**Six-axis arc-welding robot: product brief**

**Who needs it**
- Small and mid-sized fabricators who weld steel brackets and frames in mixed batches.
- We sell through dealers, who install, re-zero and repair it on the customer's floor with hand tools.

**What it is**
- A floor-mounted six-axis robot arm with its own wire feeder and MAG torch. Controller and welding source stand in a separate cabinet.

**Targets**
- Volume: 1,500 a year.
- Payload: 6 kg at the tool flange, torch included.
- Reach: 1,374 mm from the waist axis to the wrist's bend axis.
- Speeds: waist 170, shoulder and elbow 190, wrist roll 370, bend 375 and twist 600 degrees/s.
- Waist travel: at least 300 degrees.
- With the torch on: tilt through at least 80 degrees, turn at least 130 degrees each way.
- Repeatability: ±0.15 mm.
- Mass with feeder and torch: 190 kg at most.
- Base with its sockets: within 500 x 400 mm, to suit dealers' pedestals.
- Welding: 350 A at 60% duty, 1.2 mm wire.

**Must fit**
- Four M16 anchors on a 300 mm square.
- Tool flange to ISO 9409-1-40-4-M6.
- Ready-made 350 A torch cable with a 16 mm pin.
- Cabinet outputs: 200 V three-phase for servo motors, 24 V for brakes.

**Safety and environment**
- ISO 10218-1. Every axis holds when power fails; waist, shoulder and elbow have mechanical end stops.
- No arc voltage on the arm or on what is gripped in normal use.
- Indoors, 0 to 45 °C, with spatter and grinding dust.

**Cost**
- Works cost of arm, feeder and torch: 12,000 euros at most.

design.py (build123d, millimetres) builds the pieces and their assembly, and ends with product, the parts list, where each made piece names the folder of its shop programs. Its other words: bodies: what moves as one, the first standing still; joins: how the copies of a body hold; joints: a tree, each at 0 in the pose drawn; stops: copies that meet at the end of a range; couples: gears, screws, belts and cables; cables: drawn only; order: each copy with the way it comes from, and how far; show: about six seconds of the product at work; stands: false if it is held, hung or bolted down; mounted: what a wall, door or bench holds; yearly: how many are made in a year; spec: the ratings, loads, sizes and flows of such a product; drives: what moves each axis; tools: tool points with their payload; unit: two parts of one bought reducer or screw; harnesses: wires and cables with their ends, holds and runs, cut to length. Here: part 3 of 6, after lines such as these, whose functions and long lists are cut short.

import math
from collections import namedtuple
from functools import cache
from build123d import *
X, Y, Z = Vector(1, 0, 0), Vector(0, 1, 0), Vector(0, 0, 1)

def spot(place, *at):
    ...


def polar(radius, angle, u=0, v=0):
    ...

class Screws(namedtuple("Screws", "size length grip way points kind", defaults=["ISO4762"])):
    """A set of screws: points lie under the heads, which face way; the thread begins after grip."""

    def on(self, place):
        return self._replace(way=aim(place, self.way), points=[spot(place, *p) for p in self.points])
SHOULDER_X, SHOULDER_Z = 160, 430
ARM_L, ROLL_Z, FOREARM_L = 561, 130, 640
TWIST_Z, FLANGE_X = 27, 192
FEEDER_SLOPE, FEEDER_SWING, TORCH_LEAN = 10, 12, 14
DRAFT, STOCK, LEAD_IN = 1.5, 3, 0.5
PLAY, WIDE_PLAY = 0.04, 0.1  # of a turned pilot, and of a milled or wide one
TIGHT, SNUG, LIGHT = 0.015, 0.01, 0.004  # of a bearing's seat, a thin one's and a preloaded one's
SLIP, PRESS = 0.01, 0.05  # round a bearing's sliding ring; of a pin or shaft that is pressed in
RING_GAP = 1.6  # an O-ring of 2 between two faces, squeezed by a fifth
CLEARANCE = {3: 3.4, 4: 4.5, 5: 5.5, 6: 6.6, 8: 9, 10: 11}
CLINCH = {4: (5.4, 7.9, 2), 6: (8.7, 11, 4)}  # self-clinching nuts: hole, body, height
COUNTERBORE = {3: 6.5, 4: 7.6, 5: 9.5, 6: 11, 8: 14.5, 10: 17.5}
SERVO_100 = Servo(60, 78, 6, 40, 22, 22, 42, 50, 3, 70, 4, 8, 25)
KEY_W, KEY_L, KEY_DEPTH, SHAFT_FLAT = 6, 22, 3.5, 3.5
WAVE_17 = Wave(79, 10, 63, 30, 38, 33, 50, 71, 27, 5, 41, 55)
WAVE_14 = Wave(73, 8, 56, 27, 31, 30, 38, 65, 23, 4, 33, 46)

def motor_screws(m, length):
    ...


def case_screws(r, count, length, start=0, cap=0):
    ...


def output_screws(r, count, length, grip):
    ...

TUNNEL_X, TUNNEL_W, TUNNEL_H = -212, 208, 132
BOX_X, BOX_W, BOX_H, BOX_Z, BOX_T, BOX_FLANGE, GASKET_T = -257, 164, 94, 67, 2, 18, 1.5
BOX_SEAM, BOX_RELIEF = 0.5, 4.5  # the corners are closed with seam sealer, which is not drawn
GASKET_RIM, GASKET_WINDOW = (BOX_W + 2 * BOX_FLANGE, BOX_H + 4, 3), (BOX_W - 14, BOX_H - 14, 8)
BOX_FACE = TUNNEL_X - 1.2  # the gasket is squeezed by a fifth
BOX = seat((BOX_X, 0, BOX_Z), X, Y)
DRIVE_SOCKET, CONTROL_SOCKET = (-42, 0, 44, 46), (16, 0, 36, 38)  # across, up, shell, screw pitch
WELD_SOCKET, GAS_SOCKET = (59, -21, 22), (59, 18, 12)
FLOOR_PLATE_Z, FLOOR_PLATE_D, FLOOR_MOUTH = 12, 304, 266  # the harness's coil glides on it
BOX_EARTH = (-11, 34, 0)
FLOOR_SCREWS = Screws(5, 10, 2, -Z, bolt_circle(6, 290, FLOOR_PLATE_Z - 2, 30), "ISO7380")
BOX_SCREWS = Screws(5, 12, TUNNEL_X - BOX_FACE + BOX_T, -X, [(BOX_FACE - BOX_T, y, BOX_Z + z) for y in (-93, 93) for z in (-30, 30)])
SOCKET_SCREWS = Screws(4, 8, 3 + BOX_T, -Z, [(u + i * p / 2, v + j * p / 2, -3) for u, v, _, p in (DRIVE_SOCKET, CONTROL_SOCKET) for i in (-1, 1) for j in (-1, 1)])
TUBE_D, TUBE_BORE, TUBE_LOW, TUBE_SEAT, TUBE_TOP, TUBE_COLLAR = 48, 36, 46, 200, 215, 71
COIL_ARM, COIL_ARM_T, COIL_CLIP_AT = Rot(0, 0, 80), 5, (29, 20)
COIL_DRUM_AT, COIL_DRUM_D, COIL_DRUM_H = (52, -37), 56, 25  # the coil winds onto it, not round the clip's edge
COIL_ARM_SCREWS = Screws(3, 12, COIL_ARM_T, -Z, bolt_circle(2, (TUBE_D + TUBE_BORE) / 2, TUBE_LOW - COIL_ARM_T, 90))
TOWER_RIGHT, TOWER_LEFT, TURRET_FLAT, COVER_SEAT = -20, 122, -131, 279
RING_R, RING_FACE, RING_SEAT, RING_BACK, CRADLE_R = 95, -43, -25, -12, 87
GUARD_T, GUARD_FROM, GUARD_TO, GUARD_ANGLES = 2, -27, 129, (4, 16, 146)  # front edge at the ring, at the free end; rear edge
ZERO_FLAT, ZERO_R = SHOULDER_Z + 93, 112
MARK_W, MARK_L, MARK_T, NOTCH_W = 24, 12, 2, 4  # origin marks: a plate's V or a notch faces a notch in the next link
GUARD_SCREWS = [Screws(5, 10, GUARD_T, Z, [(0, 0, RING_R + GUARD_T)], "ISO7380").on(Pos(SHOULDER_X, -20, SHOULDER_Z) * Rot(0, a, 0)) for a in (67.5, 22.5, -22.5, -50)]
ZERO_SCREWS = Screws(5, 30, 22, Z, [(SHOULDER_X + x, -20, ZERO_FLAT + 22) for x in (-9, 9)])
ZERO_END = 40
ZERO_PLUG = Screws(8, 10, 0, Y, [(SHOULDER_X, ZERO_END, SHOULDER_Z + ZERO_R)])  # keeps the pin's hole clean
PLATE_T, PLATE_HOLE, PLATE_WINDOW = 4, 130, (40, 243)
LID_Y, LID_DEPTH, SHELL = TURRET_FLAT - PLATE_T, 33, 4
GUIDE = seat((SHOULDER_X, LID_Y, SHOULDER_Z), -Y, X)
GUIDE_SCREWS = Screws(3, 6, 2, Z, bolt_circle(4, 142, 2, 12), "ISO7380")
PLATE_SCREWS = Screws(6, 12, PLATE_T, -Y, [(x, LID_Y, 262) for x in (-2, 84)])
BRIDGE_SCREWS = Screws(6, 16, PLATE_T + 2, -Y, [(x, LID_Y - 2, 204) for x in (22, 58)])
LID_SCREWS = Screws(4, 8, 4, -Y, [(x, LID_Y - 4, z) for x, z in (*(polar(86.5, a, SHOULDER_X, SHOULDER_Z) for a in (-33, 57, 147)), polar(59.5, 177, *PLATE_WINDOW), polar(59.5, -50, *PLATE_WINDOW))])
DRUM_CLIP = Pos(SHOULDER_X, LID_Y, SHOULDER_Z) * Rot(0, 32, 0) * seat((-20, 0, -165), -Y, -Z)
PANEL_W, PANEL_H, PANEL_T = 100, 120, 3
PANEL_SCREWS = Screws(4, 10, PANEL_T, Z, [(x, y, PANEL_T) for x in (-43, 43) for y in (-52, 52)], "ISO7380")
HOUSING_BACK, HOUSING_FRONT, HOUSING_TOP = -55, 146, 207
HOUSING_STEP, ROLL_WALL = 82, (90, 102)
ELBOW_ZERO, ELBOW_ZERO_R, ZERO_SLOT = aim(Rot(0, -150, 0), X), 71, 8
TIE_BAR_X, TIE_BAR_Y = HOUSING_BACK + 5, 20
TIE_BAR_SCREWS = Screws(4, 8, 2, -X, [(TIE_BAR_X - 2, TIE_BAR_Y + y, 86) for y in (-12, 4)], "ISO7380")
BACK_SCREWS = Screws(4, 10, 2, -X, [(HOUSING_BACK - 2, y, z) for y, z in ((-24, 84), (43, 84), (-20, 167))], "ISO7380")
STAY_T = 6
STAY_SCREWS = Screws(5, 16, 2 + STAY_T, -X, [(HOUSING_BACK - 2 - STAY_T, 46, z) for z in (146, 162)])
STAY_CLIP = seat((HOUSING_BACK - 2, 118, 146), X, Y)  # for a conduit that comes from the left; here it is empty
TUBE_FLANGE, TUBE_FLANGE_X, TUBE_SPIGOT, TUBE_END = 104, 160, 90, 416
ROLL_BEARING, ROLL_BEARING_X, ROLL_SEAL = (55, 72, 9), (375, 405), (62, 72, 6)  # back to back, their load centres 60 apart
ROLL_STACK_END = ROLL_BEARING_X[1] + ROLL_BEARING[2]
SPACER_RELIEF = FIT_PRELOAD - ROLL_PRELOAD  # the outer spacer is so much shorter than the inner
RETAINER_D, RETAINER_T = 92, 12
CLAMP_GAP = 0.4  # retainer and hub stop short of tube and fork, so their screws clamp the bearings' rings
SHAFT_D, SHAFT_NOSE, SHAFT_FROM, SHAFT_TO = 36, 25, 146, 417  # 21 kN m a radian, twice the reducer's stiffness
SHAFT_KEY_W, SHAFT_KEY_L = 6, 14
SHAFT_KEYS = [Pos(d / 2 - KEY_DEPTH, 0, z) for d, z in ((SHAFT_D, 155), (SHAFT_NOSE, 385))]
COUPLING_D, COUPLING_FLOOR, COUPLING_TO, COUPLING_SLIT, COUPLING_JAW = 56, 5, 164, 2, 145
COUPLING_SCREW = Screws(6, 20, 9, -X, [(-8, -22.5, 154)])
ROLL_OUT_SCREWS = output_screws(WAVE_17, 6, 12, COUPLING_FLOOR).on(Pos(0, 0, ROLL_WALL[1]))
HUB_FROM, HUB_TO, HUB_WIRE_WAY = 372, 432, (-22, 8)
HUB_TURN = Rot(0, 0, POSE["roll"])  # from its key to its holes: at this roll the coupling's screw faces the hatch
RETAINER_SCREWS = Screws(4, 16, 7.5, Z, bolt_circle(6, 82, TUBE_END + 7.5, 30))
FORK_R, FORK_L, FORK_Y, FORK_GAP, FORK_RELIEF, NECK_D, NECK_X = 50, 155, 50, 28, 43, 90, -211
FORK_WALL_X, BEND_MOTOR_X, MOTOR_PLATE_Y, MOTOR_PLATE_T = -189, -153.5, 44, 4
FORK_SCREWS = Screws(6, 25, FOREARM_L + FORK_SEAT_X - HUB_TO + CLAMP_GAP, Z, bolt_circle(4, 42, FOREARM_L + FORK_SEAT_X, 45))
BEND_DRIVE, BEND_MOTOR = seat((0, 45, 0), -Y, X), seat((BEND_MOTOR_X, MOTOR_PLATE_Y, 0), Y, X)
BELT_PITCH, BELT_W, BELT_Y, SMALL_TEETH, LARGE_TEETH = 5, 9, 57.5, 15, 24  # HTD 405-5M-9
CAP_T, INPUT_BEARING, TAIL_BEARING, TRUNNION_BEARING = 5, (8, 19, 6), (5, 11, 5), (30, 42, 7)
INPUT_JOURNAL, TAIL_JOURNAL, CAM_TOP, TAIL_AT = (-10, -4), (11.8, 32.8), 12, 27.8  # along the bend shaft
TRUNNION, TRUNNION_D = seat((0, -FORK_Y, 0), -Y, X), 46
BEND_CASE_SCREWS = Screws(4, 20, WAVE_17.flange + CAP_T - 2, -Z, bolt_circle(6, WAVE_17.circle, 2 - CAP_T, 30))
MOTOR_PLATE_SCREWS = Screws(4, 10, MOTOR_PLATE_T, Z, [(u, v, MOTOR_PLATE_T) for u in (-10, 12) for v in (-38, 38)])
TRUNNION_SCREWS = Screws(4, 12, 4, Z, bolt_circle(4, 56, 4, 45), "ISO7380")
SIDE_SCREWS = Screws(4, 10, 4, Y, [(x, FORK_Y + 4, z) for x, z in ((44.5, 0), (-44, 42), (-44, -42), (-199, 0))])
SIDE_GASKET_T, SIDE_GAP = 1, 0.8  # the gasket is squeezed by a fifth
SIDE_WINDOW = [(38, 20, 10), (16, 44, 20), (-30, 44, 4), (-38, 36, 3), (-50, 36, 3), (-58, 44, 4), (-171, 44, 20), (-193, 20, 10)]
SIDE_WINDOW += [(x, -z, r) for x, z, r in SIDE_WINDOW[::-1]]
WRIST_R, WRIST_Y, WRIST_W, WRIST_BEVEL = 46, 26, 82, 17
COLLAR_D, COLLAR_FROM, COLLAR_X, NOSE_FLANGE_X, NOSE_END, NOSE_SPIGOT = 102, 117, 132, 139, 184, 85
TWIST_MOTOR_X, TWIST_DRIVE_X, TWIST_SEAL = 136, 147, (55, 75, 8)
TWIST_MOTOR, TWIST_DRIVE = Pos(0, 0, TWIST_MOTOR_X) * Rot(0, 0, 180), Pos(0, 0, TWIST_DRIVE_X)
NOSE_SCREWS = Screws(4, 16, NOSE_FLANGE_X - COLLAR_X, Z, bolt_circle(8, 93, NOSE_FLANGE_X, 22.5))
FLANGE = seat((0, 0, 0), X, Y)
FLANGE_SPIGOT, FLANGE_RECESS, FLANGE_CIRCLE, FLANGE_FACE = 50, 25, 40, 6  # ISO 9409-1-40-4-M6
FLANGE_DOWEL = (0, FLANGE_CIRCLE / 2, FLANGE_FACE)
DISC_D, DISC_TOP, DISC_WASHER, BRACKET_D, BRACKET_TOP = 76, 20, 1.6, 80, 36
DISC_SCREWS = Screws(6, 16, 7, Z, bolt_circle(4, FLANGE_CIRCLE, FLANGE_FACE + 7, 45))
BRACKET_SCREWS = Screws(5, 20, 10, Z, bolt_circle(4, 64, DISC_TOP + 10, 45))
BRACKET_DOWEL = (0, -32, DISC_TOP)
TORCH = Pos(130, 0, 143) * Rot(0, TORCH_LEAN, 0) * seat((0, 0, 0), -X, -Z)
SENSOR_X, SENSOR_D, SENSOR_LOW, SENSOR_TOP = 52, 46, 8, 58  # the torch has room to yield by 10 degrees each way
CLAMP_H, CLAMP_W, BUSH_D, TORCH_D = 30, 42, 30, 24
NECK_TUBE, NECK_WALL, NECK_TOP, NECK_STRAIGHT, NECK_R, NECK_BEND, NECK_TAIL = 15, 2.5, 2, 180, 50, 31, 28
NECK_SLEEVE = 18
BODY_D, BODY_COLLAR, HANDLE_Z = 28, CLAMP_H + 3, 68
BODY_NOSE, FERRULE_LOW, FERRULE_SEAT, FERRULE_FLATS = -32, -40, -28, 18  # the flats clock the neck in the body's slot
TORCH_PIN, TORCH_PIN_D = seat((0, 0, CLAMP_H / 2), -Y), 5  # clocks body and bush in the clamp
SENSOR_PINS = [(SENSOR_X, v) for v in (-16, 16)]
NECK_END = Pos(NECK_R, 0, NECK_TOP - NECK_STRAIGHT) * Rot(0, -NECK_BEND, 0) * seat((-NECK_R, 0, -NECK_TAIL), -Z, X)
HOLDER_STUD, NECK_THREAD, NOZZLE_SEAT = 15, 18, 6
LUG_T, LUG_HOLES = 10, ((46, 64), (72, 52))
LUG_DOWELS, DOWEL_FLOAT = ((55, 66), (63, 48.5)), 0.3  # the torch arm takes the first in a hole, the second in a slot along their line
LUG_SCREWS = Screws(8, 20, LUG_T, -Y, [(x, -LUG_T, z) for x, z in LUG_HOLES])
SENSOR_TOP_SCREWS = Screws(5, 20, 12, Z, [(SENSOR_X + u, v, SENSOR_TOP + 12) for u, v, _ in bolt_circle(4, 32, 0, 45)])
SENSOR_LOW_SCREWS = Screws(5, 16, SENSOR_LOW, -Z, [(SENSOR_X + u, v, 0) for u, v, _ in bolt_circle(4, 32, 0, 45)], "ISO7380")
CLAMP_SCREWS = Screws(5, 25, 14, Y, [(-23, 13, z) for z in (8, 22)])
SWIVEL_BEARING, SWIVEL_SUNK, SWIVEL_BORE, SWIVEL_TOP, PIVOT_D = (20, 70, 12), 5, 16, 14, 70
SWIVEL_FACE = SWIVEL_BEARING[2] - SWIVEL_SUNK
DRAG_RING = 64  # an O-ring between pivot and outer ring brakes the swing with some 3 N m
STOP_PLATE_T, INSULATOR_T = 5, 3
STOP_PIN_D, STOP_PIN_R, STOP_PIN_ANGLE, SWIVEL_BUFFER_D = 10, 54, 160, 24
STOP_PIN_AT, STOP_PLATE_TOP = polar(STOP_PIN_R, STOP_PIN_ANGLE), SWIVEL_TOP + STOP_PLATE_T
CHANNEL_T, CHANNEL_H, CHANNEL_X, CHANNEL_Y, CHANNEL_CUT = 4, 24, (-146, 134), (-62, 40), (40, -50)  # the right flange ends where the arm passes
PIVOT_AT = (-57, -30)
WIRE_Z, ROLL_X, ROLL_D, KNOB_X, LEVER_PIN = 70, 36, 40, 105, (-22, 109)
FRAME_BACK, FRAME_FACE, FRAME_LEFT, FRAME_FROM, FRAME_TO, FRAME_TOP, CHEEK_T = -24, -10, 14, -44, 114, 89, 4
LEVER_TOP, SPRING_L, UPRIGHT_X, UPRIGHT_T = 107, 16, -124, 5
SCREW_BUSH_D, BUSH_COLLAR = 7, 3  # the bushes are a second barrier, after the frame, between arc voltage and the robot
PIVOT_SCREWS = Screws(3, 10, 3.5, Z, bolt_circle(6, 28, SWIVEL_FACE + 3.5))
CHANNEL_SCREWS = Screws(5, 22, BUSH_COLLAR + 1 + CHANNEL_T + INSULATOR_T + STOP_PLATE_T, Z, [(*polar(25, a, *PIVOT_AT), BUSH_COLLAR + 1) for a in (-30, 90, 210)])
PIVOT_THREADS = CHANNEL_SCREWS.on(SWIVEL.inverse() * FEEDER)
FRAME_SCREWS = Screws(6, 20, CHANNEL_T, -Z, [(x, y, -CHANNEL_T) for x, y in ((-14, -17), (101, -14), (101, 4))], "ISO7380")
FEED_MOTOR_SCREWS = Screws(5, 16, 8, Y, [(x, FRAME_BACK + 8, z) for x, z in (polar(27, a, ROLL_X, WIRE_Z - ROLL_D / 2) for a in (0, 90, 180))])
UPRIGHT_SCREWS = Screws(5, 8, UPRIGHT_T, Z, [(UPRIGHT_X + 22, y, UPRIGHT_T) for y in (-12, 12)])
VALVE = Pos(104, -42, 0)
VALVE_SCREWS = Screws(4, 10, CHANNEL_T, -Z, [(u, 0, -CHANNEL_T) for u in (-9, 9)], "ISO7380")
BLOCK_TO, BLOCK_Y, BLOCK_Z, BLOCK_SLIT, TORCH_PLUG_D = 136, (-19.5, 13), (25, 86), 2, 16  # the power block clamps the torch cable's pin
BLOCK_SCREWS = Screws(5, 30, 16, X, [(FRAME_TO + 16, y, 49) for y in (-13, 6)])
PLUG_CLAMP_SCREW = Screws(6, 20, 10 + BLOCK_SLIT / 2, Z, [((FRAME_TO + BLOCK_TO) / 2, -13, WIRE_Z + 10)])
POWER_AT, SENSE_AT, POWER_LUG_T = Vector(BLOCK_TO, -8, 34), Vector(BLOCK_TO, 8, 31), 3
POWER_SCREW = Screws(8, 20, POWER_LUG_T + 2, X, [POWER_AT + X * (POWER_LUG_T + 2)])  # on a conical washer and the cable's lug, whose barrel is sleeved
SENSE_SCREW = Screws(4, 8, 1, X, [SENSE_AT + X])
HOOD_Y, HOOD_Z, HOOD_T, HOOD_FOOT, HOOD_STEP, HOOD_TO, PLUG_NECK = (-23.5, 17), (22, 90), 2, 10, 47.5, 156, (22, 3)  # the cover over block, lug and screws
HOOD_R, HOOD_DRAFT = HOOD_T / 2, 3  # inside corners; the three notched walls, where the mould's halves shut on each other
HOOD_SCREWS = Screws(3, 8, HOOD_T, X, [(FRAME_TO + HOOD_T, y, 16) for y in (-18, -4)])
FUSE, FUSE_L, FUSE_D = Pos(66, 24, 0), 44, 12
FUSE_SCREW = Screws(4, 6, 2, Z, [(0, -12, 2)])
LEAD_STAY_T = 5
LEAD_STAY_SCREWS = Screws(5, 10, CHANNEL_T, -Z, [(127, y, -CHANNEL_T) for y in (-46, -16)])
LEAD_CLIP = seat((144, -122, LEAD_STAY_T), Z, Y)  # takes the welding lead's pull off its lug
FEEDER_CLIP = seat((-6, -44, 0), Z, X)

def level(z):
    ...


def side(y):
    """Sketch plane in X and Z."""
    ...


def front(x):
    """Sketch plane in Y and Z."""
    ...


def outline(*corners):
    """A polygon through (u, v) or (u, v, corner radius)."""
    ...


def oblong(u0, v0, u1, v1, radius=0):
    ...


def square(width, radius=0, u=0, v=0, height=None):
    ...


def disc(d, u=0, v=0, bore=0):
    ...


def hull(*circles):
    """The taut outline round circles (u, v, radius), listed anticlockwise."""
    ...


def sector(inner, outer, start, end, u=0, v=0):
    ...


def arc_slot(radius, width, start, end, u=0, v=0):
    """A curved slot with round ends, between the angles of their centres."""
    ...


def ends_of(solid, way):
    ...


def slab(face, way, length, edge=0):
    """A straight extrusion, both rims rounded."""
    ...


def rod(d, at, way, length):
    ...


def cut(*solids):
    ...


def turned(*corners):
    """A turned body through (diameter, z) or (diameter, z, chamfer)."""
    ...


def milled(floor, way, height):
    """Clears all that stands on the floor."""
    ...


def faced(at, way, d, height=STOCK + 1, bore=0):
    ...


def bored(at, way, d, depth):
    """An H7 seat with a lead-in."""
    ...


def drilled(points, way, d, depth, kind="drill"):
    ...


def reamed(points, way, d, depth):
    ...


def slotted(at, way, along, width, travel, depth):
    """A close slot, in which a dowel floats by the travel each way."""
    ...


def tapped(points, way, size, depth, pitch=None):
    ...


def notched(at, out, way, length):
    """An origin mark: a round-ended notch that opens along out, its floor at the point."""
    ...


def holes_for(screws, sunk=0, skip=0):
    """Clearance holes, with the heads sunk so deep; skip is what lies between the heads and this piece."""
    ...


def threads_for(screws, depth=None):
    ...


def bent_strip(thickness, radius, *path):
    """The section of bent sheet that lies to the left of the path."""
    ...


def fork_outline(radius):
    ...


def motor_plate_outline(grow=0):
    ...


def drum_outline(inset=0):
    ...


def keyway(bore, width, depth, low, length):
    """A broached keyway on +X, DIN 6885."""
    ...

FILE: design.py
def make_roll_coupling():
    """A slit cup: its screw clamps the shaft with twice the drive's peak torque, and the key only clocks it."""
    low, half = ROLL_WALL[1] + WAVE_17.out, COUPLING_SLIT / 2
    floor, rim, way = low + COUPLING_FLOOR, COUPLING_D / 2 + 1, SHAFT_KEY_W / 2
    with BuildPart() as coupling:
        turned((0, low), (WAVE_17.out_d, low), (WAVE_17.out_d, low - 2, LEAD_IN), (COUPLING_D, low - 2, 0.5), (COUPLING_D, COUPLING_TO, 1), (SHAFT_D, COUPLING_TO, 1), (SHAFT_D, floor), (0, floor))
        holes_for(ROLL_OUT_SCREWS)
        milled(level(SHAFT_FROM) * hull((SHAFT_D / 2 - 5, 0, way), (SHAFT_D / 2 + 2.6, 0, way)), Z, COUPLING_TO - SHAFT_FROM)
        holes_for(COUPLING_SCREW, 16)
        threads_for(COUPLING_SCREW, 22)
        extrude(level(COUPLING_JAW - COUPLING_SLIT) * oblong(-rim, -rim, half, rim), COUPLING_SLIT, dir=Z, mode=Mode.SUBTRACT)
        extrude(level(COUPLING_JAW) * oblong(-half, -rim, half, 0), COUPLING_TO - COUPLING_JAW, dir=Z, mode=Mode.SUBTRACT)
    return coupling.part


def make_roll_shaft():
    tail, nose, step = SHAFT_D - PLAY, SHAFT_NOSE + PRESS, COUPLING_TO + 2
    with BuildPart() as shaft:
        turned((0, SHAFT_FROM), (tail, SHAFT_FROM, 1), (tail, step), (SHAFT_D, step + 0.5), (SHAFT_D, HUB_FROM), (nose, HUB_FROM), (nose, SHAFT_TO, 1), (0, SHAFT_TO))
        for place in SHAFT_KEYS:
            milled(place * (front(0) * key_outline(SHAFT_KEY_W, SHAFT_KEY_L)), X, KEY_DEPTH + PRESS)
    return shaft.part


def make_roll_hub():
    journal, collar, end = ROLL_BEARING[0], ROLL_BEARING_X[0], HUB_TO - CLAMP_GAP
    with BuildPart() as hub:
        turned((SHAFT_NOSE, HUB_FROM, LEAD_IN), (journal + 4, HUB_FROM, 0.5), (journal + 4, collar), (journal + LIGHT, collar), (journal + LIGHT, ROLL_STACK_END),
               (journal - PLAY / 2, ROLL_STACK_END + 1), (journal - PLAY / 2, end, LEAD_IN), (SHAFT_NOSE, end, LEAD_IN))
        threads_for(FORK_SCREWS.on(HUB_TURN))
        drilled([spot(HUB_TURN, HUB_WIRE_WAY[0], 0, end)], Z, HUB_WIRE_WAY[1], HUB_TO - HUB_FROM, "through")
        keyway(SHAFT_NOSE, SHAFT_KEY_W, 2.8, HUB_FROM, end - HUB_FROM)
    return hub.part


def sleeve(bore, d, length, chamfer=LEAD_IN):
    with BuildPart() as ring:
        turned((bore, 0, 0.3), (d, 0, chamfer), (d, length, chamfer), (bore, length, 0.3))
    return ring.part


ROLL_SPACER_L = ROLL_BEARING_X[1] - ROLL_BEARING_X[0] - ROLL_BEARING[2]


def make_inner_spacer():
    return sleeve(ROLL_BEARING[0] + 0.1, ROLL_BEARING[0] + 5, ROLL_SPACER_L)


def make_outer_spacer():
    return sleeve(ROLL_BEARING[1] - 5, ROLL_BEARING[1] - 0.1, ROLL_SPACER_L - SPACER_RELIEF)


def make_seal_sleeve():
    return sleeve(ROLL_BEARING[0] + 0.06, ROLL_SEAL[0], FOREARM_L + NECK_X - ROLL_STACK_END, 0.8)


def make_roll_retainer():
    top, face, spigot, (_, seal, width) = TUBE_END + RETAINER_T, TUBE_END + CLAMP_GAP, ROLL_BEARING[1] - WIDE_PLAY, ROLL_SEAL
    with BuildPart() as ring:
        turned((67, ROLL_STACK_END, 0.3), (spigot, ROLL_STACK_END, 0.3), (spigot, face), (RETAINER_D, face, 0.5),
               (RETAINER_D, top, 0.5), (seal, top, LEAD_IN), (seal, top - width), (67, top - width))
        holes_for(RETAINER_SCREWS, RETAINER_T - RETAINER_SCREWS.grip)
        notched((4 - RETAINER_D / 2, 0, top - ZERO_SLOT), -X, Z, ZERO_SLOT)
    return ring.part


def make_bend_cap():
    _, d, width = INPUT_BEARING
    bore = d + SLIP
    with BuildPart() as cap:
        turned((WAVE_17.pilot + PLAY, 0, LEAD_IN), (WAVE_17.flange_d, 0, 0.3), (WAVE_17.flange_d, 2 - CAP_T, 0.3), (62, 2 - CAP_T), (62, -CAP_T - 1, 0.5), (26, -CAP_T - 1),
               (26, -5 - width, 0.3), (d - 3, -5 - width), (d - 3, -4 - width), (bore, -4 - width), (bore, -3.5, LEAD_IN), (WAVE_17.pilot + PLAY, -3.5))
        drilled(BEND_CASE_SCREWS.points, -Z, CLEARANCE[4], CAP_T - 2, "through")
    return cap.part


def make_bend_shaft():
    """Only the bearings' inner rings are pressed; their C3 clearance allows for it."""
    d, tail, out = INPUT_BEARING[0], TAIL_BEARING[0], BEND_DRIVE.position.Y - BELT_Y - BELT_W - 1
    step, end = TAIL_JOURNAL
    with BuildPart() as shaft:
        turned((0, out), (d - PLAY / 2, out, LEAD_IN), (d - PLAY / 2, -10.5), *((d + SNUG, z) for z in INPUT_JOURNAL), (d + 3, INPUT_JOURNAL[1]), (d + 3, -2),
               (d - PLAY / 2, -2), (d - PLAY / 2, step, LEAD_IN), (tail + SNUG, step), (tail + SNUG, end, 0.3), (0, end))
        for z0, z1 in ((out - 6, -10.5), (-2, step + 0.5)):
            milled(front(SHAFT_FLAT) * oblong(-10, z0, 10, z1), X, 1)
    return shaft.part


def make_cam_spacer():
    """Keeps the wave generator against the shaft's collar."""
    bore = TAIL_BEARING[0] + 0.1
    with BuildPart() as spacer:
        turned((bore, CAM_TOP), (10.5, CAM_TOP, 0.3), (10.5, TAIL_AT - 4), (6.8, TAIL_AT), (bore, TAIL_AT))
    return spacer.part


def pulley_d(teeth):
    """Outside diameter of an HTD 5M pulley."""
    return round(teeth * BELT_PITCH / math.pi - 1.14, 2)


def pulley(teeth):
    d, width = pulley_d(teeth), BELT_W + 1
    with BuildPart() as wheel:
        turned((8, -2, 0.3), (d + 5, -2), (d + 5, 0), (d, 0), (d, width, 0.3), (8, width, 0.3))
        tapped([(d / 2, 0, width / 2)], X, 4, d / 2 - 1.5)
        for k in range(teeth):
            milled(Rot(0, 0, 360 * k / teeth) * hull((d / 2 - 0.55, 0, 1.6), (d / 2 + 2, 0, 1.9)), Z, width)
    return wheel.part


def make_motor_pulley():
    return pulley(SMALL_TEETH)


def make_bend_pulley():
    return pulley(LARGE_TEETH)


def make_trunnion():
    journal, _, width = TRUNNION_BEARING
    shoulder = WRIST_Y - 1 - FORK_Y
    with BuildPart() as pin:
        turned((40, 4, 3.5), (65, 4, 0.5), (65, 0), (TRUNNION_D - PLAY, 0), (TRUNNION_D - PLAY, shoulder + 1, LEAD_IN), (journal + 3, shoulder + 1), (journal + 3, shoulder),
               (journal + SNUG, shoulder), (journal + SNUG, shoulder - width, LEAD_IN), (24, shoulder - width, 1.5), (24, shoulder + 2), (40, shoulder + 8))
        holes_for(TRUNNION_SCREWS)
    return pin.part


def make_wrist_nose():
    _, seal, width = TWIST_SEAL
    back, pocket = COLLAR_X - 2.5, SERVO_100.corner + 2
    with BuildPart() as nose:
        turned((pocket, back, 0.3), (NOSE_SPIGOT - PLAY, back, LEAD_IN), (NOSE_SPIGOT - PLAY, COLLAR_X), (COLLAR_D, COLLAR_X, 0.5), (COLLAR_D, NOSE_FLANGE_X, 0.5),
               (85, NOSE_FLANGE_X), (85, 156), (80, NOSE_END, 0.5), (seal, NOSE_END, LEAD_IN), (seal, NOSE_END - width), (WAVE_14.flange_d + 0.8, NOSE_END - width),
               (WAVE_14.flange_d + 0.8, TWIST_DRIVE_X), (WAVE_14.pilot, TWIST_DRIVE_X, LEAD_IN), (WAVE_14.pilot, TWIST_MOTOR_X + 3.5),
               (SERVO_100.spigot, TWIST_MOTOR_X + 3.5), (SERVO_100.spigot, TWIST_MOTOR_X, LEAD_IN), (pocket, TWIST_MOTOR_X))
        drilled([(*p[:2], COLLAR_X) for p in NOSE_SCREWS.points], -Z, CLEARANCE[4], NOSE_SCREWS.grip, "through")
        threads_for(motor_screws(SERVO_100, 14).on(TWIST_MOTOR), 13)
        threads_for(case_screws(WAVE_14, 6, 16).on(TWIST_DRIVE), 13)
        notched((-39.4, 0, NOSE_END - 4), -X, Z, 4)
    return nose.part


FLANGE_SCREWS = output_screws(WAVE_14, 6, 16, 10).on(Pos(0, 0, TWIST_DRIVE_X - FLANGE_X))


def make_tool_flange():
    floor, hub = TWIST_DRIVE_X + WAVE_14.out - FLANGE_X, TWIST_SEAL[0]
    with BuildPart() as flange:
        turned((0, floor), (WAVE_14.out_d, floor), (WAVE_14.out_d, floor - 2, LEAD_IN), (hub, floor - 2, 1), (hub, -7), (74, -7, 0.5), (74, 0, 0.5), (FLANGE_SPIGOT - PLAY / 2, 0),
               (FLANGE_SPIGOT - PLAY / 2, FLANGE_FACE, LEAD_IN), (FLANGE_RECESS, FLANGE_FACE, LEAD_IN), (FLANGE_RECESS, floor + FLANGE_SCREWS.grip), (0, floor + FLANGE_SCREWS.grip))
        for p in FLANGE_SCREWS.points:
            faced(p, Z, COUNTERBORE[FLANGE_SCREWS.size], FLANGE_FACE - p.Z)
        holes_for(FLANGE_SCREWS)
        threads_for(DISC_SCREWS)
        reamed([FLANGE_DOWEL], Z, 6, 8)
        notched((-36, 0, -7.5), -X, Z, 7.5)
    return flange.part


def make_insulating_disc():
    with BuildPart() as plate:
        turned((0, FLANGE_FACE), (FLANGE_SPIGOT + PLAY, FLANGE_FACE), (FLANGE_SPIGOT + PLAY, 0.5, LEAD_IN), (DISC_D, 0.5, 0.5), (DISC_D, DISC_TOP, 0.5),
               (24 - PLAY, DISC_TOP), (24 - PLAY, DISC_TOP + 3, LEAD_IN), (0, DISC_TOP + 3))
        drilled([(*p[:2], DISC_TOP) for p in DISC_SCREWS.points], Z, 12, DISC_TOP - FLANGE_FACE - DISC_SCREWS.grip + DISC_WASHER, "counterbore")
        holes_for(DISC_SCREWS, skip=DISC_WASHER)
        threads_for(BRACKET_SCREWS)
        reamed([(*FLANGE_DOWEL[:2], DISC_TOP)], Z, 6, DISC_TOP - FLANGE_FACE + 1)
        reamed([BRACKET_DOWEL], Z, 5, 7)
    return plate.part


def make_torch_body():
    with BuildPart() as body:
        turned((NECK_TUBE + 0.1, BODY_NOSE, 0.3), (TORCH_D, BODY_NOSE, 1), (TORCH_D, BODY_COLLAR), (BODY_D, BODY_COLLAR, 0.5), (BODY_D, HANDLE_Z, 0.5),
               (16, HANDLE_Z), (16, 86, 1), (11, 86), (11, NECK_TOP + 0.5), (NECK_TUBE + 0.1, NECK_TOP + 0.5))
        milled(level(FERRULE_SEAT) * square(60, height=FERRULE_FLATS + PLAY), -Z, FERRULE_SEAT - BODY_NOSE)
        reamed([spot(TORCH_PIN, 0, 0, TORCH_D / 2)], -Y, TORCH_PIN_D, 3)
    return body.part


def make_torch_bush():
    """Slit, so that the clamp closes it; it covers the live body down to the cap."""
    low = -18
    with BuildPart() as bush:
        turned((TORCH_D + PLAY, low, 0.3), (BUSH_D - PLAY, low, LEAD_IN), (BUSH_D - PLAY, CLAMP_H), (35, CLAMP_H), (35, BODY_COLLAR, 0.5), (TORCH_D + PLAY, BODY_COLLAR, LEAD_IN))
        milled(side(-TORCH_D / 2 + 1) * oblong(-TORCH_PIN_D / 2 - 0.25, low - 8, TORCH_PIN_D / 2 + 0.25, CLAMP_H + 11), -Y, 7)
    return bush.part


def make_torch_sleeve():
    """Covers the live body between the bush and the handle, which clamps it."""
    bore, d = BODY_D + WIDE_PLAY, BODY_D + 5
    with BuildPart() as cover:
        turned((bore, BODY_COLLAR, LEAD_IN), (d, BODY_COLLAR, 0.3), (d, 44), (d + 3, 44, 0.5), (d + 3, 51, 0.5), (d, 51), (d, HANDLE_Z, 0.3), (bore, HANDLE_Z, 0.3))
    return cover.part

def make_neck_ferrule():
    """Hard-soldered on the neck. The cap presses it on the body, where it carries the current and seals the gas."""
    with BuildPart() as ferrule:
        turned((NECK_TUBE + 0.1, FERRULE_LOW, 0.3), (22, FERRULE_LOW, 0.2), (22, FERRULE_SEAT, 0.3), (NECK_TUBE + 0.1, FERRULE_SEAT))
        for s in (-1, 1):
            milled(level(BODY_NOSE - 0.5) * oblong(-20, s * FERRULE_FLATS / 2, 20, s * 22), Z, FERRULE_SEAT - BODY_NOSE + 0.5)
    return ferrule.part


def make_neck_cap():
    with BuildPart() as cap:
        turned((NECK_SLEEVE + 0.6, -52, 0.5), (37, -52, 1.5), (37, -19, 1), (TORCH_D - 1.5, -19), (TORCH_D - 1.5, FERRULE_LOW), (NECK_SLEEVE + 0.6, FERRULE_LOW))
        tapped([(0, 0, -19)], Z, TORCH_D, 16, 1.5)
        drilled([(18.5, 0, -45)], X, 4, 3, "blind")  # for a hook spanner
    return cap.part


def make_tip_holder():
    with BuildPart() as holder:
        turned((5, -HOLDER_STUD), (12, -HOLDER_STUD, 0.8), (12, -3), (9.5, -3), (9.5, 0), (16, 0, 0.3), (16, 3), (12, 3), (12, 14, 0.6), (9.5, 14), (9.5, 26, 0.5), (5, 26))
        tapped([(0, 0, 26)], Z, 6, 8)
        for way in (X, Y):
            drilled([way * 4.75 + Z * 16.5], way, 2, 9.5, "through")
    return holder.part


def make_gas_nozzle():
    with BuildPart() as nozzle:
        turned((15, NOZZLE_SEAT), (20, NOZZLE_SEAT, 0.4), (20, 24), (14.5, 48), (12.5, 48), (12.5, 44), (15, 24))
        tapped([(0, 0, NOZZLE_SEAT)], -Z, 16, 11, 1)
    return nozzle.part


def make_swivel_pivot():
    spigot, face = SWIVEL_BEARING[0] - PLAY / 2, SWIVEL_FACE
    with BuildPart() as pivot:
        turned((SWIVEL_BORE, SWIVEL_TOP, 1), (PIVOT_D, SWIVEL_TOP, 0.5), (PIVOT_D, face + RING_GAP, 0.3), (DRAG_RING, face + RING_GAP), (DRAG_RING, face + 0.4), (36, face + 0.4),
               (36, face), (spigot, face), (spigot, -SWIVEL_SUNK, LEAD_IN), (SWIVEL_BORE, -SWIVEL_SUNK, 1))
        holes_for(PIVOT_SCREWS, SWIVEL_TOP - face - PIVOT_SCREWS.grip)
        threads_for(PIVOT_THREADS, 9)
    return pivot.part


def make_feed_roll():
    """A 30 degree V grips 1.2 mm wire, which stands a quarter of a millimetre proud."""
    with BuildPart() as roll:
        turned((10, -6, LEAD_IN), (ROLL_D, -6, 0.5), (ROLL_D, -0.72), (ROLL_D - 2.4, -0.4), (ROLL_D - 2.4, 0.4), (ROLL_D, 0.72), (ROLL_D, 6, 0.5), (10, 6, LEAD_IN))
        keyway(10, 3, 1.4, -6, 12)
    return roll.part


def make_pressure_roll():
    with BuildPart() as roll:
        turned((27, -6), (ROLL_D, -6, 0.5), (ROLL_D, 4.5, 0.5), (30 - TIGHT, 4.5, LEAD_IN), (30 - TIGHT, -4.5), (27, -4.5))
    return roll.part


def make_roll_axle():
    with BuildPart() as axle:
        turned((6.6, -6.2), (14, -6.2, 0.3), (14, -4.5), (10, -4.5), (10, 4.3, 0.3), (6.6, 4.3))
    return axle.part


def make_lever_pin():
    with BuildPart() as pin:
        turned((6.6, FRAME_FACE), (10 - PLAY, FRAME_FACE, 0.3), (10 - PLAY, FRAME_LEFT + 2.2), (16, FRAME_LEFT + 2.2), (16, FRAME_LEFT + 5, 0.5), (6.6, FRAME_LEFT + 5))
    return pin.part


def make_pressure_knob():
    with BuildPart() as knob:
        turned((13, 0), (17, 0, 0.5), (17, 21), (27, 21, 1), (27, 41, 1.5), (0, 41), (0, 12), (13, 12))
        tapped([(0, 0, 12)], -Z, 6, 22)
    return knob.part


def make_inlet_guide():
    with BuildPart() as guide:
        turned((4, -16, 1.5), (18, -16, 2), (18, 0, 0.5), (7.8, 0), (7.8, 3), (10, 3), (10, 16, 0.8), (7.5, 16), (6, 24), (4, 24))
    return guide.part


# ---------------------------------------------------------------- milled pieces

def make_zero_block():
    with BuildPart() as block:
        extrude(front(SHOULDER_X) * outline((-32, ZERO_FLAT), (-13, ZERO_FLAT), (-13, ZERO_FLAT + 6, 4.2), (ZERO_END, ZERO_FLAT + 6), (ZERO_END, ZERO_FLAT + 28, 3), (-32, ZERO_FLAT + 28, 3)), 16, both=True)
        holes_for(ZERO_SCREWS, 6)
        drilled(ZERO_PLUG.points, Y, 6.8, 46)
        threads_for(ZERO_PLUG)
        reamed([(SHOULDER_X, -32, SHOULDER_Z + ZERO_R)], -Y, 6, 28)
    return block.part


def make_torch_bracket():
    (x0, z0), (x1, z1) = LUG_HOLES
    lug = outline((DISC_TOP, 18), (BRACKET_TOP, 18), (BRACKET_TOP, 28, 6), (x1 + 10, z1 - 12, 8), (x1 + 12, z1 + 8, 8), (x0 + 6, z0 + 9, 10), (DISC_TOP, z0 + 9))
    with BuildPart() as bracket:
        extrude(front(DISC_TOP) * hull((0, 0, BRACKET_D / 2), (1, z0 + 1, 8), (-LUG_T - 1, z0 + 1, 8)), BRACKET_TOP - DISC_TOP, dir=X)
        extrude(side(0) * lug, LUG_T, dir=-Y)
        bored((DISC_TOP, 0, 0), -X, 24, 3.5)
        holes_for(BRACKET_SCREWS.on(FLANGE), BRACKET_TOP - DISC_TOP - BRACKET_SCREWS.grip)
        holes_for(LUG_SCREWS)
        reamed([spot(FLANGE, *BRACKET_DOWEL)], -X, 5, 6)
        reamed([(x, -LUG_T, z) for x, z in LUG_DOWELS], -Y, 4, LUG_T + 0.5)
    return bracket.part


def make_torch_arm():
    lug = LUG_SCREWS.on(TORCH.inverse())
    (x0, _, z0), (x1, _, z1) = lug.points
    top = SENSOR_TOP + 18
    hole, slot = (spot(TORCH.inverse(), x, 0, z) for x, z in LUG_DOWELS)
    with BuildPart() as arm:
        extrude(level(SENSOR_TOP) * disc(SENSOR_D, SENSOR_X), top - SENSOR_TOP, dir=Z)
        extrude(side(0) * outline((SENSOR_X, SENSOR_TOP), (85, SENSOR_TOP, 6), (x1 - 5, z1 - 14, 7), (x1 + 14, z1 - 3, 7), (x0 + 9, z0 + 6, 6), (81, top), (SENSOR_X, top)), 12, dir=-Y)
        fillet(arm.edges().filter_by(Axis.Z), 5.5)
        holes_for(SENSOR_TOP_SCREWS, 6)
        reamed([(*p, SENSOR_TOP) for p in SENSOR_PINS], -Z, 4, 5)
        reamed([hole], Y, 4, 8)
        slotted(slot, Y, slot - hole, 4 + SLIP, DOWEL_FLOAT, 7)
        threads_for(lug, 15)
    return arm.part


def make_torch_clamp():
    half = CLAMP_W / 2
    with BuildPart() as clamp:
        extrude(hull((0, 0, half - 1), (SENSOR_X, 0, 28)), SENSOR_LOW, dir=Z)
        extrude(outline((-30, -13, 3), (-16, -13, 3), (-12, -half, 4), (19, -half, 5), (19, half, 5), (-12, half, 4), (-16, 13, 3), (-30, 13, 3)), CLAMP_H, dir=Z)
        bored((0, 0, CLAMP_H), Z, BUSH_D, CLAMP_H + 0.5)
        extrude(oblong(-31, -1, 0, 1), CLAMP_H, dir=Z, mode=Mode.SUBTRACT)
        holes_for(SENSOR_LOW_SCREWS)
        reamed([(*p, SENSOR_LOW) for p in SENSOR_PINS], Z, 4, 5)
        reamed([spot(TORCH_PIN, 0, 0, half)], -Y, TORCH_PIN_D, 8)
        drilled(CLAMP_SCREWS.points, Y, CLEARANCE[5], CLAMP_SCREWS.grip - 1.5)
        threads_for(CLAMP_SCREWS, 14)
    return clamp.part


def make_feeder_frame():
    roll_z, top = WIRE_Z - ROLL_D / 2, LEVER_PIN[1] + 14
    plate = outline((FRAME_FROM, 0), (-4, 0), (-4, 18, 8), (84, 18, 8), (84, 0), (FRAME_TO, 0), (FRAME_TO, FRAME_TOP), (10, FRAME_TOP, 10), (-10, top, 10), (FRAME_FROM, top, 12))
    with BuildPart() as frame:
        extrude(side(FRAME_BACK) * plate, FRAME_FACE - FRAME_BACK, dir=Y)
        extrude(side(FRAME_FACE) * oblong(88, 0, FRAME_TO, FRAME_TOP), HOOD_Y[1] - FRAME_FACE, dir=Y)
        extrude(side(FRAME_FACE) * oblong(FRAME_FROM, WIRE_Z - 14, FRAME_FROM + 16, WIRE_Z + 14), 20, dir=Y)
        extrude(side(FRAME_BACK) * oblong(FRAME_TO - 4, POWER_AT.Z - 8, BLOCK_TO - 6, POWER_AT.Z + 10, 2), CHEEK_T, dir=Y)  # closes the cover's notch behind the lug
        bored((ROLL_X, FRAME_BACK, roll_z), -Y, 30, FRAME_FACE - FRAME_BACK + 0.5)
        holes_for(FEED_MOTOR_SCREWS, 6)
        tapped([(LEVER_PIN[0], FRAME_FACE, LEVER_PIN[1])], Y, 6, 16)
        drilled([(FRAME_TO, 0, WIRE_Z)], X, TORCH_PLUG_D + 0.1, 27, "through")
        tapped([(KNOB_X, 0, FRAME_TOP)], Z, 6, 13)
        tapped([(FRAME_FROM, 0, WIRE_Z)], -X, 10, 19)
        threads_for(BLOCK_SCREWS)
        threads_for(HOOD_SCREWS)
        threads_for(FRAME_SCREWS)
    return frame.part


def make_power_block():
    (right, left), (low, top), length = BLOCK_Y, BLOCK_Z, BLOCK_TO - FRAME_TO
    x, y, head = PLUG_CLAMP_SCREW.points[0]
    with BuildPart() as block:
        extrude(front(FRAME_TO) * oblong(right, low, left, top, 1), length, dir=X)
        bored((BLOCK_TO, 0, WIRE_Z), X, TORCH_PLUG_D, length + 0.5)
        holes_for(BLOCK_SCREWS, length - BLOCK_SCREWS.grip)
        threads_for(POWER_SCREW, length + 1)
        threads_for(SENSE_SCREW)
        extrude(front(FRAME_TO) * oblong(right, WIRE_Z - BLOCK_SLIT / 2, 0, WIRE_Z + BLOCK_SLIT / 2), length, dir=X, mode=Mode.SUBTRACT)
        drilled([(x, y, top)], Z, COUNTERBORE[6], top - head, "counterbore")
        drilled(PLUG_CLAMP_SCREW.points, Z, CLEARANCE[6], PLUG_CLAMP_SCREW.grip - 1.5)
        threads_for(PLUG_CLAMP_SCREW)
    return block.part


def make_pressure_lever():
    roll_z, (px, pz) = WIRE_Z + ROLL_D / 2, LEVER_PIN
    back = [(KNOB_X + 11, LEVER_TOP - 10, 3), (KNOB_X + 11, LEVER_TOP, 3), (84, LEVER_TOP, 8), (62, pz + 17, 14), (8, pz + 17, 20), (px - 11, pz + 9, 8), (px - 11, pz - 10, 8)]
    beam = outline(*back, (8, pz - 10, 4), (20, roll_z + 23, 6), (54, roll_z + 23, 6), (68, LEVER_TOP - 10, 6))
    cheek = outline(*back, (14, pz - 10, 6), (ROLL_X - 8, roll_z - 13, 8), (ROLL_X + 8, roll_z - 13, 8), (58, LEVER_TOP - 10, 6))
    with BuildPart() as lever:
        extrude(side(FRAME_FACE + 0.2) * beam, FRAME_LEFT + 1.8 - FRAME_FACE, dir=Y)
        extrude(side(6) * cheek, FRAME_LEFT - 4, dir=Y)
        extrude(side(4.5) * disc(14, ROLL_X, roll_z), 1.5, dir=Y)
        reamed([(px, FRAME_LEFT + 2, pz)], Y, 10, 27)
        tapped([(ROLL_X, FRAME_LEFT + 2, roll_z)], Y, 6, 14)
        drilled([(KNOB_X, 0, LEVER_TOP)], Z, 8, 10, "through")
    return lever.part


def make_feeder_insulator():
    with BuildPart() as plate:
        extrude(level(STOP_PLATE_TOP) * disc(PIVOT_D), INSULATOR_T, dir=Z)
        drilled([(0, 0, STOP_PLATE_TOP + INSULATOR_T)], Z, SWIVEL_BORE, INSULATOR_T, "through")
        drilled([(p.X, p.Y, STOP_PLATE_TOP + INSULATOR_T) for p in PIVOT_THREADS.points], Z, CLEARANCE[5], INSULATOR_T, "through")
    return plate.part


def swan_neck(d, bore, top):
    bend = NECK_TOP - NECK_STRAIGHT
    with BuildPart() as tube:
        with BuildLine(Plane.XZ):
            Line((0, top), (0, bend))
            arc = JernArc((0, bend), (0, -1), NECK_R, NECK_BEND)
            Line(arc @ 1, arc @ 1 + (arc % 1) * NECK_TAIL)
        sweep(level(top) * disc(d, bore=bore))
    return tube.part


def make_torch_neck():
    with BuildPart() as neck:
        add(swan_neck(NECK_TUBE, NECK_TUBE - 2 * NECK_WALL, NECK_TOP))
        cut(NECK_END * rod(12, (0, 0, 0), -Z, NECK_THREAD))
    return neck.part


# ---------------------------------------------------------------- moulded cover

def hood_body(wall):
    """The stepped cover, less the wall; its corners have a radius of half a wall inside, and one wall more outside."""
    (right, left), (low, top) = ((a + wall, b - wall) for a, b in (HOOD_Y, HOOD_Z))
    step, end, shelf = BLOCK_TO + 0.5 + HOOD_T - wall, HOOD_TO - wall, HOOD_STEP - wall
    near, far = ((x - FRAME_TO) * math.tan(math.radians(HOOD_DRAFT)) for x in (step, end))
    profile = outline((FRAME_TO, low), (end, low + 0.5), (end, shelf - 0.4), (step, shelf, HOOD_R + wall), (step, top - near), (FRAME_TO, top))
    plan = outline((FRAME_TO, right), (end, right + far), (end, left - far), (FRAME_TO, left))
    with BuildPart() as body:
        extrude(side(right) * profile, left - right, dir=Y)
        extrude(level(low) * plan, top - low, dir=Z, mode=Mode.INTERSECT)
        plain = ends_of(body.part, X)[0].edges() + body.faces().filter_by(GeomType.CYLINDER).edges().filter_by(Axis.Y)
        fillet([e for e in body.edges() if e not in plain], HOOD_R + HOOD_T - wall)
        if not wall:
            add(slab(front(FRAME_TO) * oblong(right + 0.5, HOOD_FOOT, 2, low + 4, 3), X, HOOD_T))
    return body.part


def make_terminal_cover():
    """Its notches pass the welding lead, the sense wire and the key for the torch cable's clamp, but no finger."""
    def notch(middle, width, end):
        return outline((FRAME_TO, middle - width / 2 - 1), (end, middle - width / 2, 1), (end, middle + width / 2, 1), (FRAME_TO, middle + width / 2 + 1))

    x, y, _ = PLUG_CLAMP_SCREW.points[0]
    with BuildPart() as cover:
        add(hood_body(0))
        cut(hood_body(HOOD_T), rod(PLUG_NECK[0] + 1, (BLOCK_TO, 0, WIRE_Z), X, 2 * HOOD_T), *passages(HOOD_SCREWS))
        cut(slab(side(HOOD_Y[0]) * notch(POWER_AT.Z + 1, 19, HOOD_TO - HOOD_T - 1.5), Y, 3 * HOOD_T))
        cut(slab(side(HOOD_Y[1]) * notch(SENSE_AT.Z, 6, BLOCK_TO + 6), -Y, 2 * HOOD_T))
        cut(slab(level(HOOD_Z[1]) * notch(y, 6.5, x + 4), -Z, 2 * HOOD_T))
    return cover.part


# ---------------------------------------------------------------- sheet pieces

def sheet(face, way, thickness, *openings):
    """A flat cut piece; openings are outlines in its plane, or screws that pass it."""
    with BuildPart() as plate:
        extrude(face, thickness, dir=way)
        for o in openings:
            cut(*(passages(o) if isinstance(o, Screws) else [Solid.extrude(o, way * thickness)]))
    return plate.part


def passages(screws):
    return [rod(CLEARANCE[screws.size], p, -screws.way, screws.grip) for p in screws.points]


def make_floor_plate():
    return sheet(level(FLOOR_PLATE_Z) * disc(FLOOR_PLATE_D), -Z, FLOOR_SCREWS.grip, FLOOR_SCREWS)


def make_coil_arm():
    """The window is longer than the tube's bore where the bundle bends through it."""
    with BuildPart() as arm:
        add(sheet(level(TUBE_LOW) * hull((0, 0, 29), (*COIL_DRUM_AT, 14), (*COIL_CLIP_AT, 9)), -Z, COIL_ARM_T, level(TUBE_LOW) * hull((-5, 0, 16), (7, 0, 16))))
        holes_for(COIL_ARM_SCREWS)
        tapped([(*at, TUBE_LOW - COIL_ARM_T) for at in (COIL_CLIP_AT, COIL_DRUM_AT)], -Z, 6, COIL_ARM_T + 2)
    return arm.part


def make_box_gasket():
    rim, window = (front(TUNNEL_X) * square(width, radius, 0, BOX_Z, height) for width, height, radius in (GASKET_RIM, GASKET_WINDOW))
    return sheet(rim, -X, GASKET_T, window, BOX_SCREWS)


def make_side_gasket():
    return sheet(side(FORK_Y) * fork_outline(FORK_R), Y, SIDE_GASKET_T, side(FORK_Y) * outline(*SIDE_WINDOW), SIDE_SCREWS)


def make_mark_plate():
    half = MARK_W / 2
    return sheet(outline((-half, 0, 1), (-NOTCH_W / 2, 0), (0, NOTCH_W, 0.3), (NOTCH_W / 2, 0), (half, 0, 1), (half, MARK_L, 1), (-half, MARK_L, 1)), Z, MARK_T)


def make_connector_box():
    w, h, deep, rim = BOX_W / 2, BOX_H / 2, BOX_FACE - BOX_X, BOX_W / 2 + BOX_FLANGE
    across = bent_strip(BOX_T, BOX_T, (-rim, deep - BOX_T), (-w, deep - BOX_T), (-w, 0), (w, 0), (w, deep - BOX_T), (rim, deep - BOX_T))
    upright = bent_strip(BOX_T, BOX_T, (-h, deep), (-h, 0), (h, 0), (h, deep))
    with BuildPart() as roof_and_floor:
        extrude(front(0) * upright, w - BOX_T - BOX_SEAM, both=True)
        cut(*(slab(square(2 * BOX_RELIEF, 0, s * w, 0, 3 * h), Z, BOX_RELIEF) for s in (-1, 1)))
    with BuildPart() as box:
        extrude(side(0) * across, h, both=True)
        cut(*(slab(square(3 * w, 0, 0, s * h, 2 * BOX_RELIEF), Z, BOX_RELIEF) for s in (-1, 1)))
        add(roof_and_floor.part)
        cut(*(rod(s[2] + 0.5, (*s[:2], 0), Z, BOX_T) for s in (DRIVE_SOCKET, CONTROL_SOCKET, WELD_SOCKET, GAS_SOCKET)))
        cut(*passages(BOX_SCREWS.on(BOX.inverse())))
        cut(*(rod(CLINCH[4][0], (u, v, 0), Z, BOX_T) for u, v, _ in SOCKET_SCREWS.points), rod(5, BOX_EARTH, Z, BOX_T))
    return box.part


def guard_edge(y):
    """The angle at which the guard's front edge lies."""
    return GUARD_ANGLES[0] + (GUARD_ANGLES[1] - GUARD_ANGLES[0]) * (y - GUARD_FROM) / (GUARD_TO - GUARD_FROM)


GUARD_NOTCH = (22, -11)  # half width and end of the gap for the zero block


def make_shoulder_guard():
    stations = [GUARD_FROM + (GUARD_TO - GUARD_FROM) * k / 3 for k in range(4)]
    with BuildPart() as guard:
        loft([side(y) * sector(RING_R, RING_R + GUARD_T, guard_edge(y), GUARD_ANGLES[2], SHOULDER_X, SHOULDER_Z) for y in stations])
        half = math.degrees(GUARD_NOTCH[0] / RING_R)
        extrude(side(GUARD_NOTCH[1]) * sector(80, 110, 90 - half, 90 + half, SHOULDER_X, SHOULDER_Z), 30, dir=-Y, mode=Mode.SUBTRACT)
        cut(*(rod(CLEARANCE[s.size], s.points[0], -s.way, 2 * GUARD_T) for s in GUARD_SCREWS))
    return guard.part


def make_cable_plate():
    plane = side(TURRET_FLAT)
    with BuildPart() as plate:
        add(sheet(plane * drum_outline(), -Y, PLATE_T, plane * disc(PLATE_HOLE, SHOULDER_X, SHOULDER_Z), plane * disc(56, *PLATE_WINDOW), PLATE_SCREWS, BRIDGE_SCREWS))
        threads_for(LID_SCREWS, 6)
        threads_for(GUIDE_SCREWS.on(GUIDE), 6)
        cut(rod(CLINCH[6][0], DRUM_CLIP.position, Y, PLATE_T))
    return plate.part


BRIDGE_Z, BRIDGE_END = PLATE_WINDOW[1] - 22, -76


def bridge_foot():
    return square(54, 3, PLATE_WINDOW[0], 204, 16)


def make_tie_bridge():
    x = PLATE_WINDOW[0]
    with BuildPart() as bridge:
        extrude(front(x) * bent_strip(2, 2, (LID_Y, 200), (LID_Y, BRIDGE_Z), (BRIDGE_END, BRIDGE_Z)), 8, both=True)
        extrude(side(LID_Y) * bridge_foot(), 2, dir=-Y)
        cut(*passages(BRIDGE_SCREWS))
    return bridge.part


def make_tie_bar():
    y = TIE_BAR_Y
    edge = outline((y - 18, 80, 4), (y + 10, 80, 4), (y + 10, 92, 2), (y + 4, 92, 2), (y + 4, 136, 3), (y - 4, 136, 3), (y - 4, 92, 2), (y - 18, 92, 2))
    return sheet(front(TIE_BAR_X) * edge, -X, TIE_BAR_SCREWS.grip, TIE_BAR_SCREWS)


def make_arm_panel():
    return sheet(square(PANEL_W, 7, height=PANEL_H), Z, PANEL_T, PANEL_SCREWS)


def make_elbow_cover():
    edge = outline((-32, 77, 5), (52, 77, 5), (52, 172, 5), (-26, 172, 5), (-32, 162, 5))
    return sheet(front(HOUSING_BACK) * edge, -X, BACK_SCREWS.grip, BACK_SCREWS, STAY_SCREWS)


def make_conduit_stay():
    plane, (_, y, z) = front(HOUSING_BACK - BACK_SCREWS.grip), STAY_CLIP.position
    with BuildPart() as stay:
        add(sheet(plane * outline((36, 137, 3), (100, 133, 30), (y + 9, z - 8, 6), (y + 9, z + 20, 6), (100, 166, 30), (36, 171, 3)), -X, STAY_T, STAY_SCREWS))
        tapped([STAY_CLIP.position], X, 6, STAY_T + 2)
    return stay.part


def make_motor_plate():
    slots = [hull((u - 2, v, 2.25), (u + 2, v, 2.25)) for u, v, _ in MOTOR_PLATE_SCREWS.points]
    with BuildPart() as plate:
        add(sheet(motor_plate_outline(), Z, MOTOR_PLATE_T, disc(SERVO_100.spigot + 0.3), *slots))
        threads_for(motor_screws(SERVO_100, 10))
    return plate.part


def make_swivel_stop():
    """Its jaws meet the buffer on the stop pin."""
    ends = [STOP_PIN_ANGLE + s * (FEEDER_SWING - 1.5) for s in (-1, 1)]
    with BuildPart() as plate:
        extrude(level(SWIVEL_TOP) * hull((0, 0, PIVOT_D / 2), *((*polar(STOP_PIN_R, STOP_PIN_ANGLE + a), 12) for a in (-28, 28))), STOP_PLATE_T, dir=Z)
        extrude(level(SWIVEL_TOP) * arc_slot(STOP_PIN_R, SWIVEL_BUFFER_D + 3, *ends), STOP_PLATE_T, dir=Z, mode=Mode.SUBTRACT)
        extrude(level(SWIVEL_TOP) * sector(STOP_PIN_R, 2 * STOP_PIN_R, ends[0] - 13, ends[1] + 13), STOP_PLATE_T, dir=Z, mode=Mode.SUBTRACT)
        cut(rod(SWIVEL_BORE + 4, (0, 0, SWIVEL_TOP), Z, STOP_PLATE_T), *passages(PIVOT_THREADS))
    return plate.part


def channel_relief():
    """What is left off the right side, where the arm passes."""
    (x, y), back, edge = CHANNEL_CUT, CHANNEL_X[0], CHANNEL_Y[0] - CHANNEL_H
    return outline((back, edge), (x, edge), (x, y, 3), (PIVOT_AT[0] - 32, y), (back, y + 14))


def make_feeder_channel():
    (x0, x1), (y0, y1) = CHANNEL_X, CHANNEL_Y
    with BuildPart() as channel:
        extrude(front(x0) * bent_strip(CHANNEL_T, CHANNEL_T, (y1, -CHANNEL_H), (y1, 0), (y0, 0), (y0, -CHANNEL_H)), x1 - x0, dir=X)
        extrude(channel_relief(), CHANNEL_H, dir=-Z, mode=Mode.SUBTRACT)
        cut(rod(SWIVEL_BORE + 1, (*PIVOT_AT, 0), -Z, CHANNEL_T), *passages(FRAME_SCREWS), *passages(LEAD_STAY_SCREWS), *passages(VALVE_SCREWS.on(VALVE)))
        cut(*(rod(SCREW_BUSH_D + 0.2, (x, y, 0), -Z, CHANNEL_T) for x, y, _ in CHANNEL_SCREWS.points), rod(CLINCH[4][0], FEEDER_CLIP.position, -Z, CHANNEL_T))
        drilled([(-52, y1, -16)], Y, 6, CHANNEL_T, "through")
        threads_for(UPRIGHT_SCREWS, CHANNEL_T + 2)
        threads_for(FUSE_SCREW.on(FUSE), CHANNEL_T + 2)
    return channel.part


def make_lead_stay():
    x, y, _ = LEAD_CLIP.position
    with BuildPart() as stay:
        extrude(outline((120, -8, 3), (120, -92, 20), (x - 30, y + 10, 5), (x - 30, y - 8, 3), (x + 8, y - 8, 3), (x + 8, y + 10, 5), (134, -62, 20), (134, -8, 3)), LEAD_STAY_T, dir=Z)
        threads_for(LEAD_STAY_SCREWS)
        tapped([LEAD_CLIP.position], Z, 6, LEAD_STAY_T + 2)
    return stay.part


def make_conduit_upright():
    with BuildPart() as upright:
        extrude(side(0) * bent_strip(UPRIGHT_T, UPRIGHT_T, (UPRIGHT_X, WIRE_Z + 14), (UPRIGHT_X, 0), (UPRIGHT_X + 32, 0)), 21, both=True)
        cut(rod(12.5, (UPRIGHT_X, 0, WIRE_Z), X, UPRIGHT_T), *passages(UPRIGHT_SCREWS))
    return upright.part


# ---------------------------------------------------------------- spring and board

SPRING_D, SPRING_WIRE, SPRING_FREE = 12.4, 2, 19  # presses with 110 N, which the lever makes 240 N on the wire


def make_pressure_spring():
    with BuildPart() as spring:
        extrude(disc(SPRING_D, bore=SPRING_D - 2 * SPRING_WIRE), SPRING_L, dir=Z)
    return spring.part
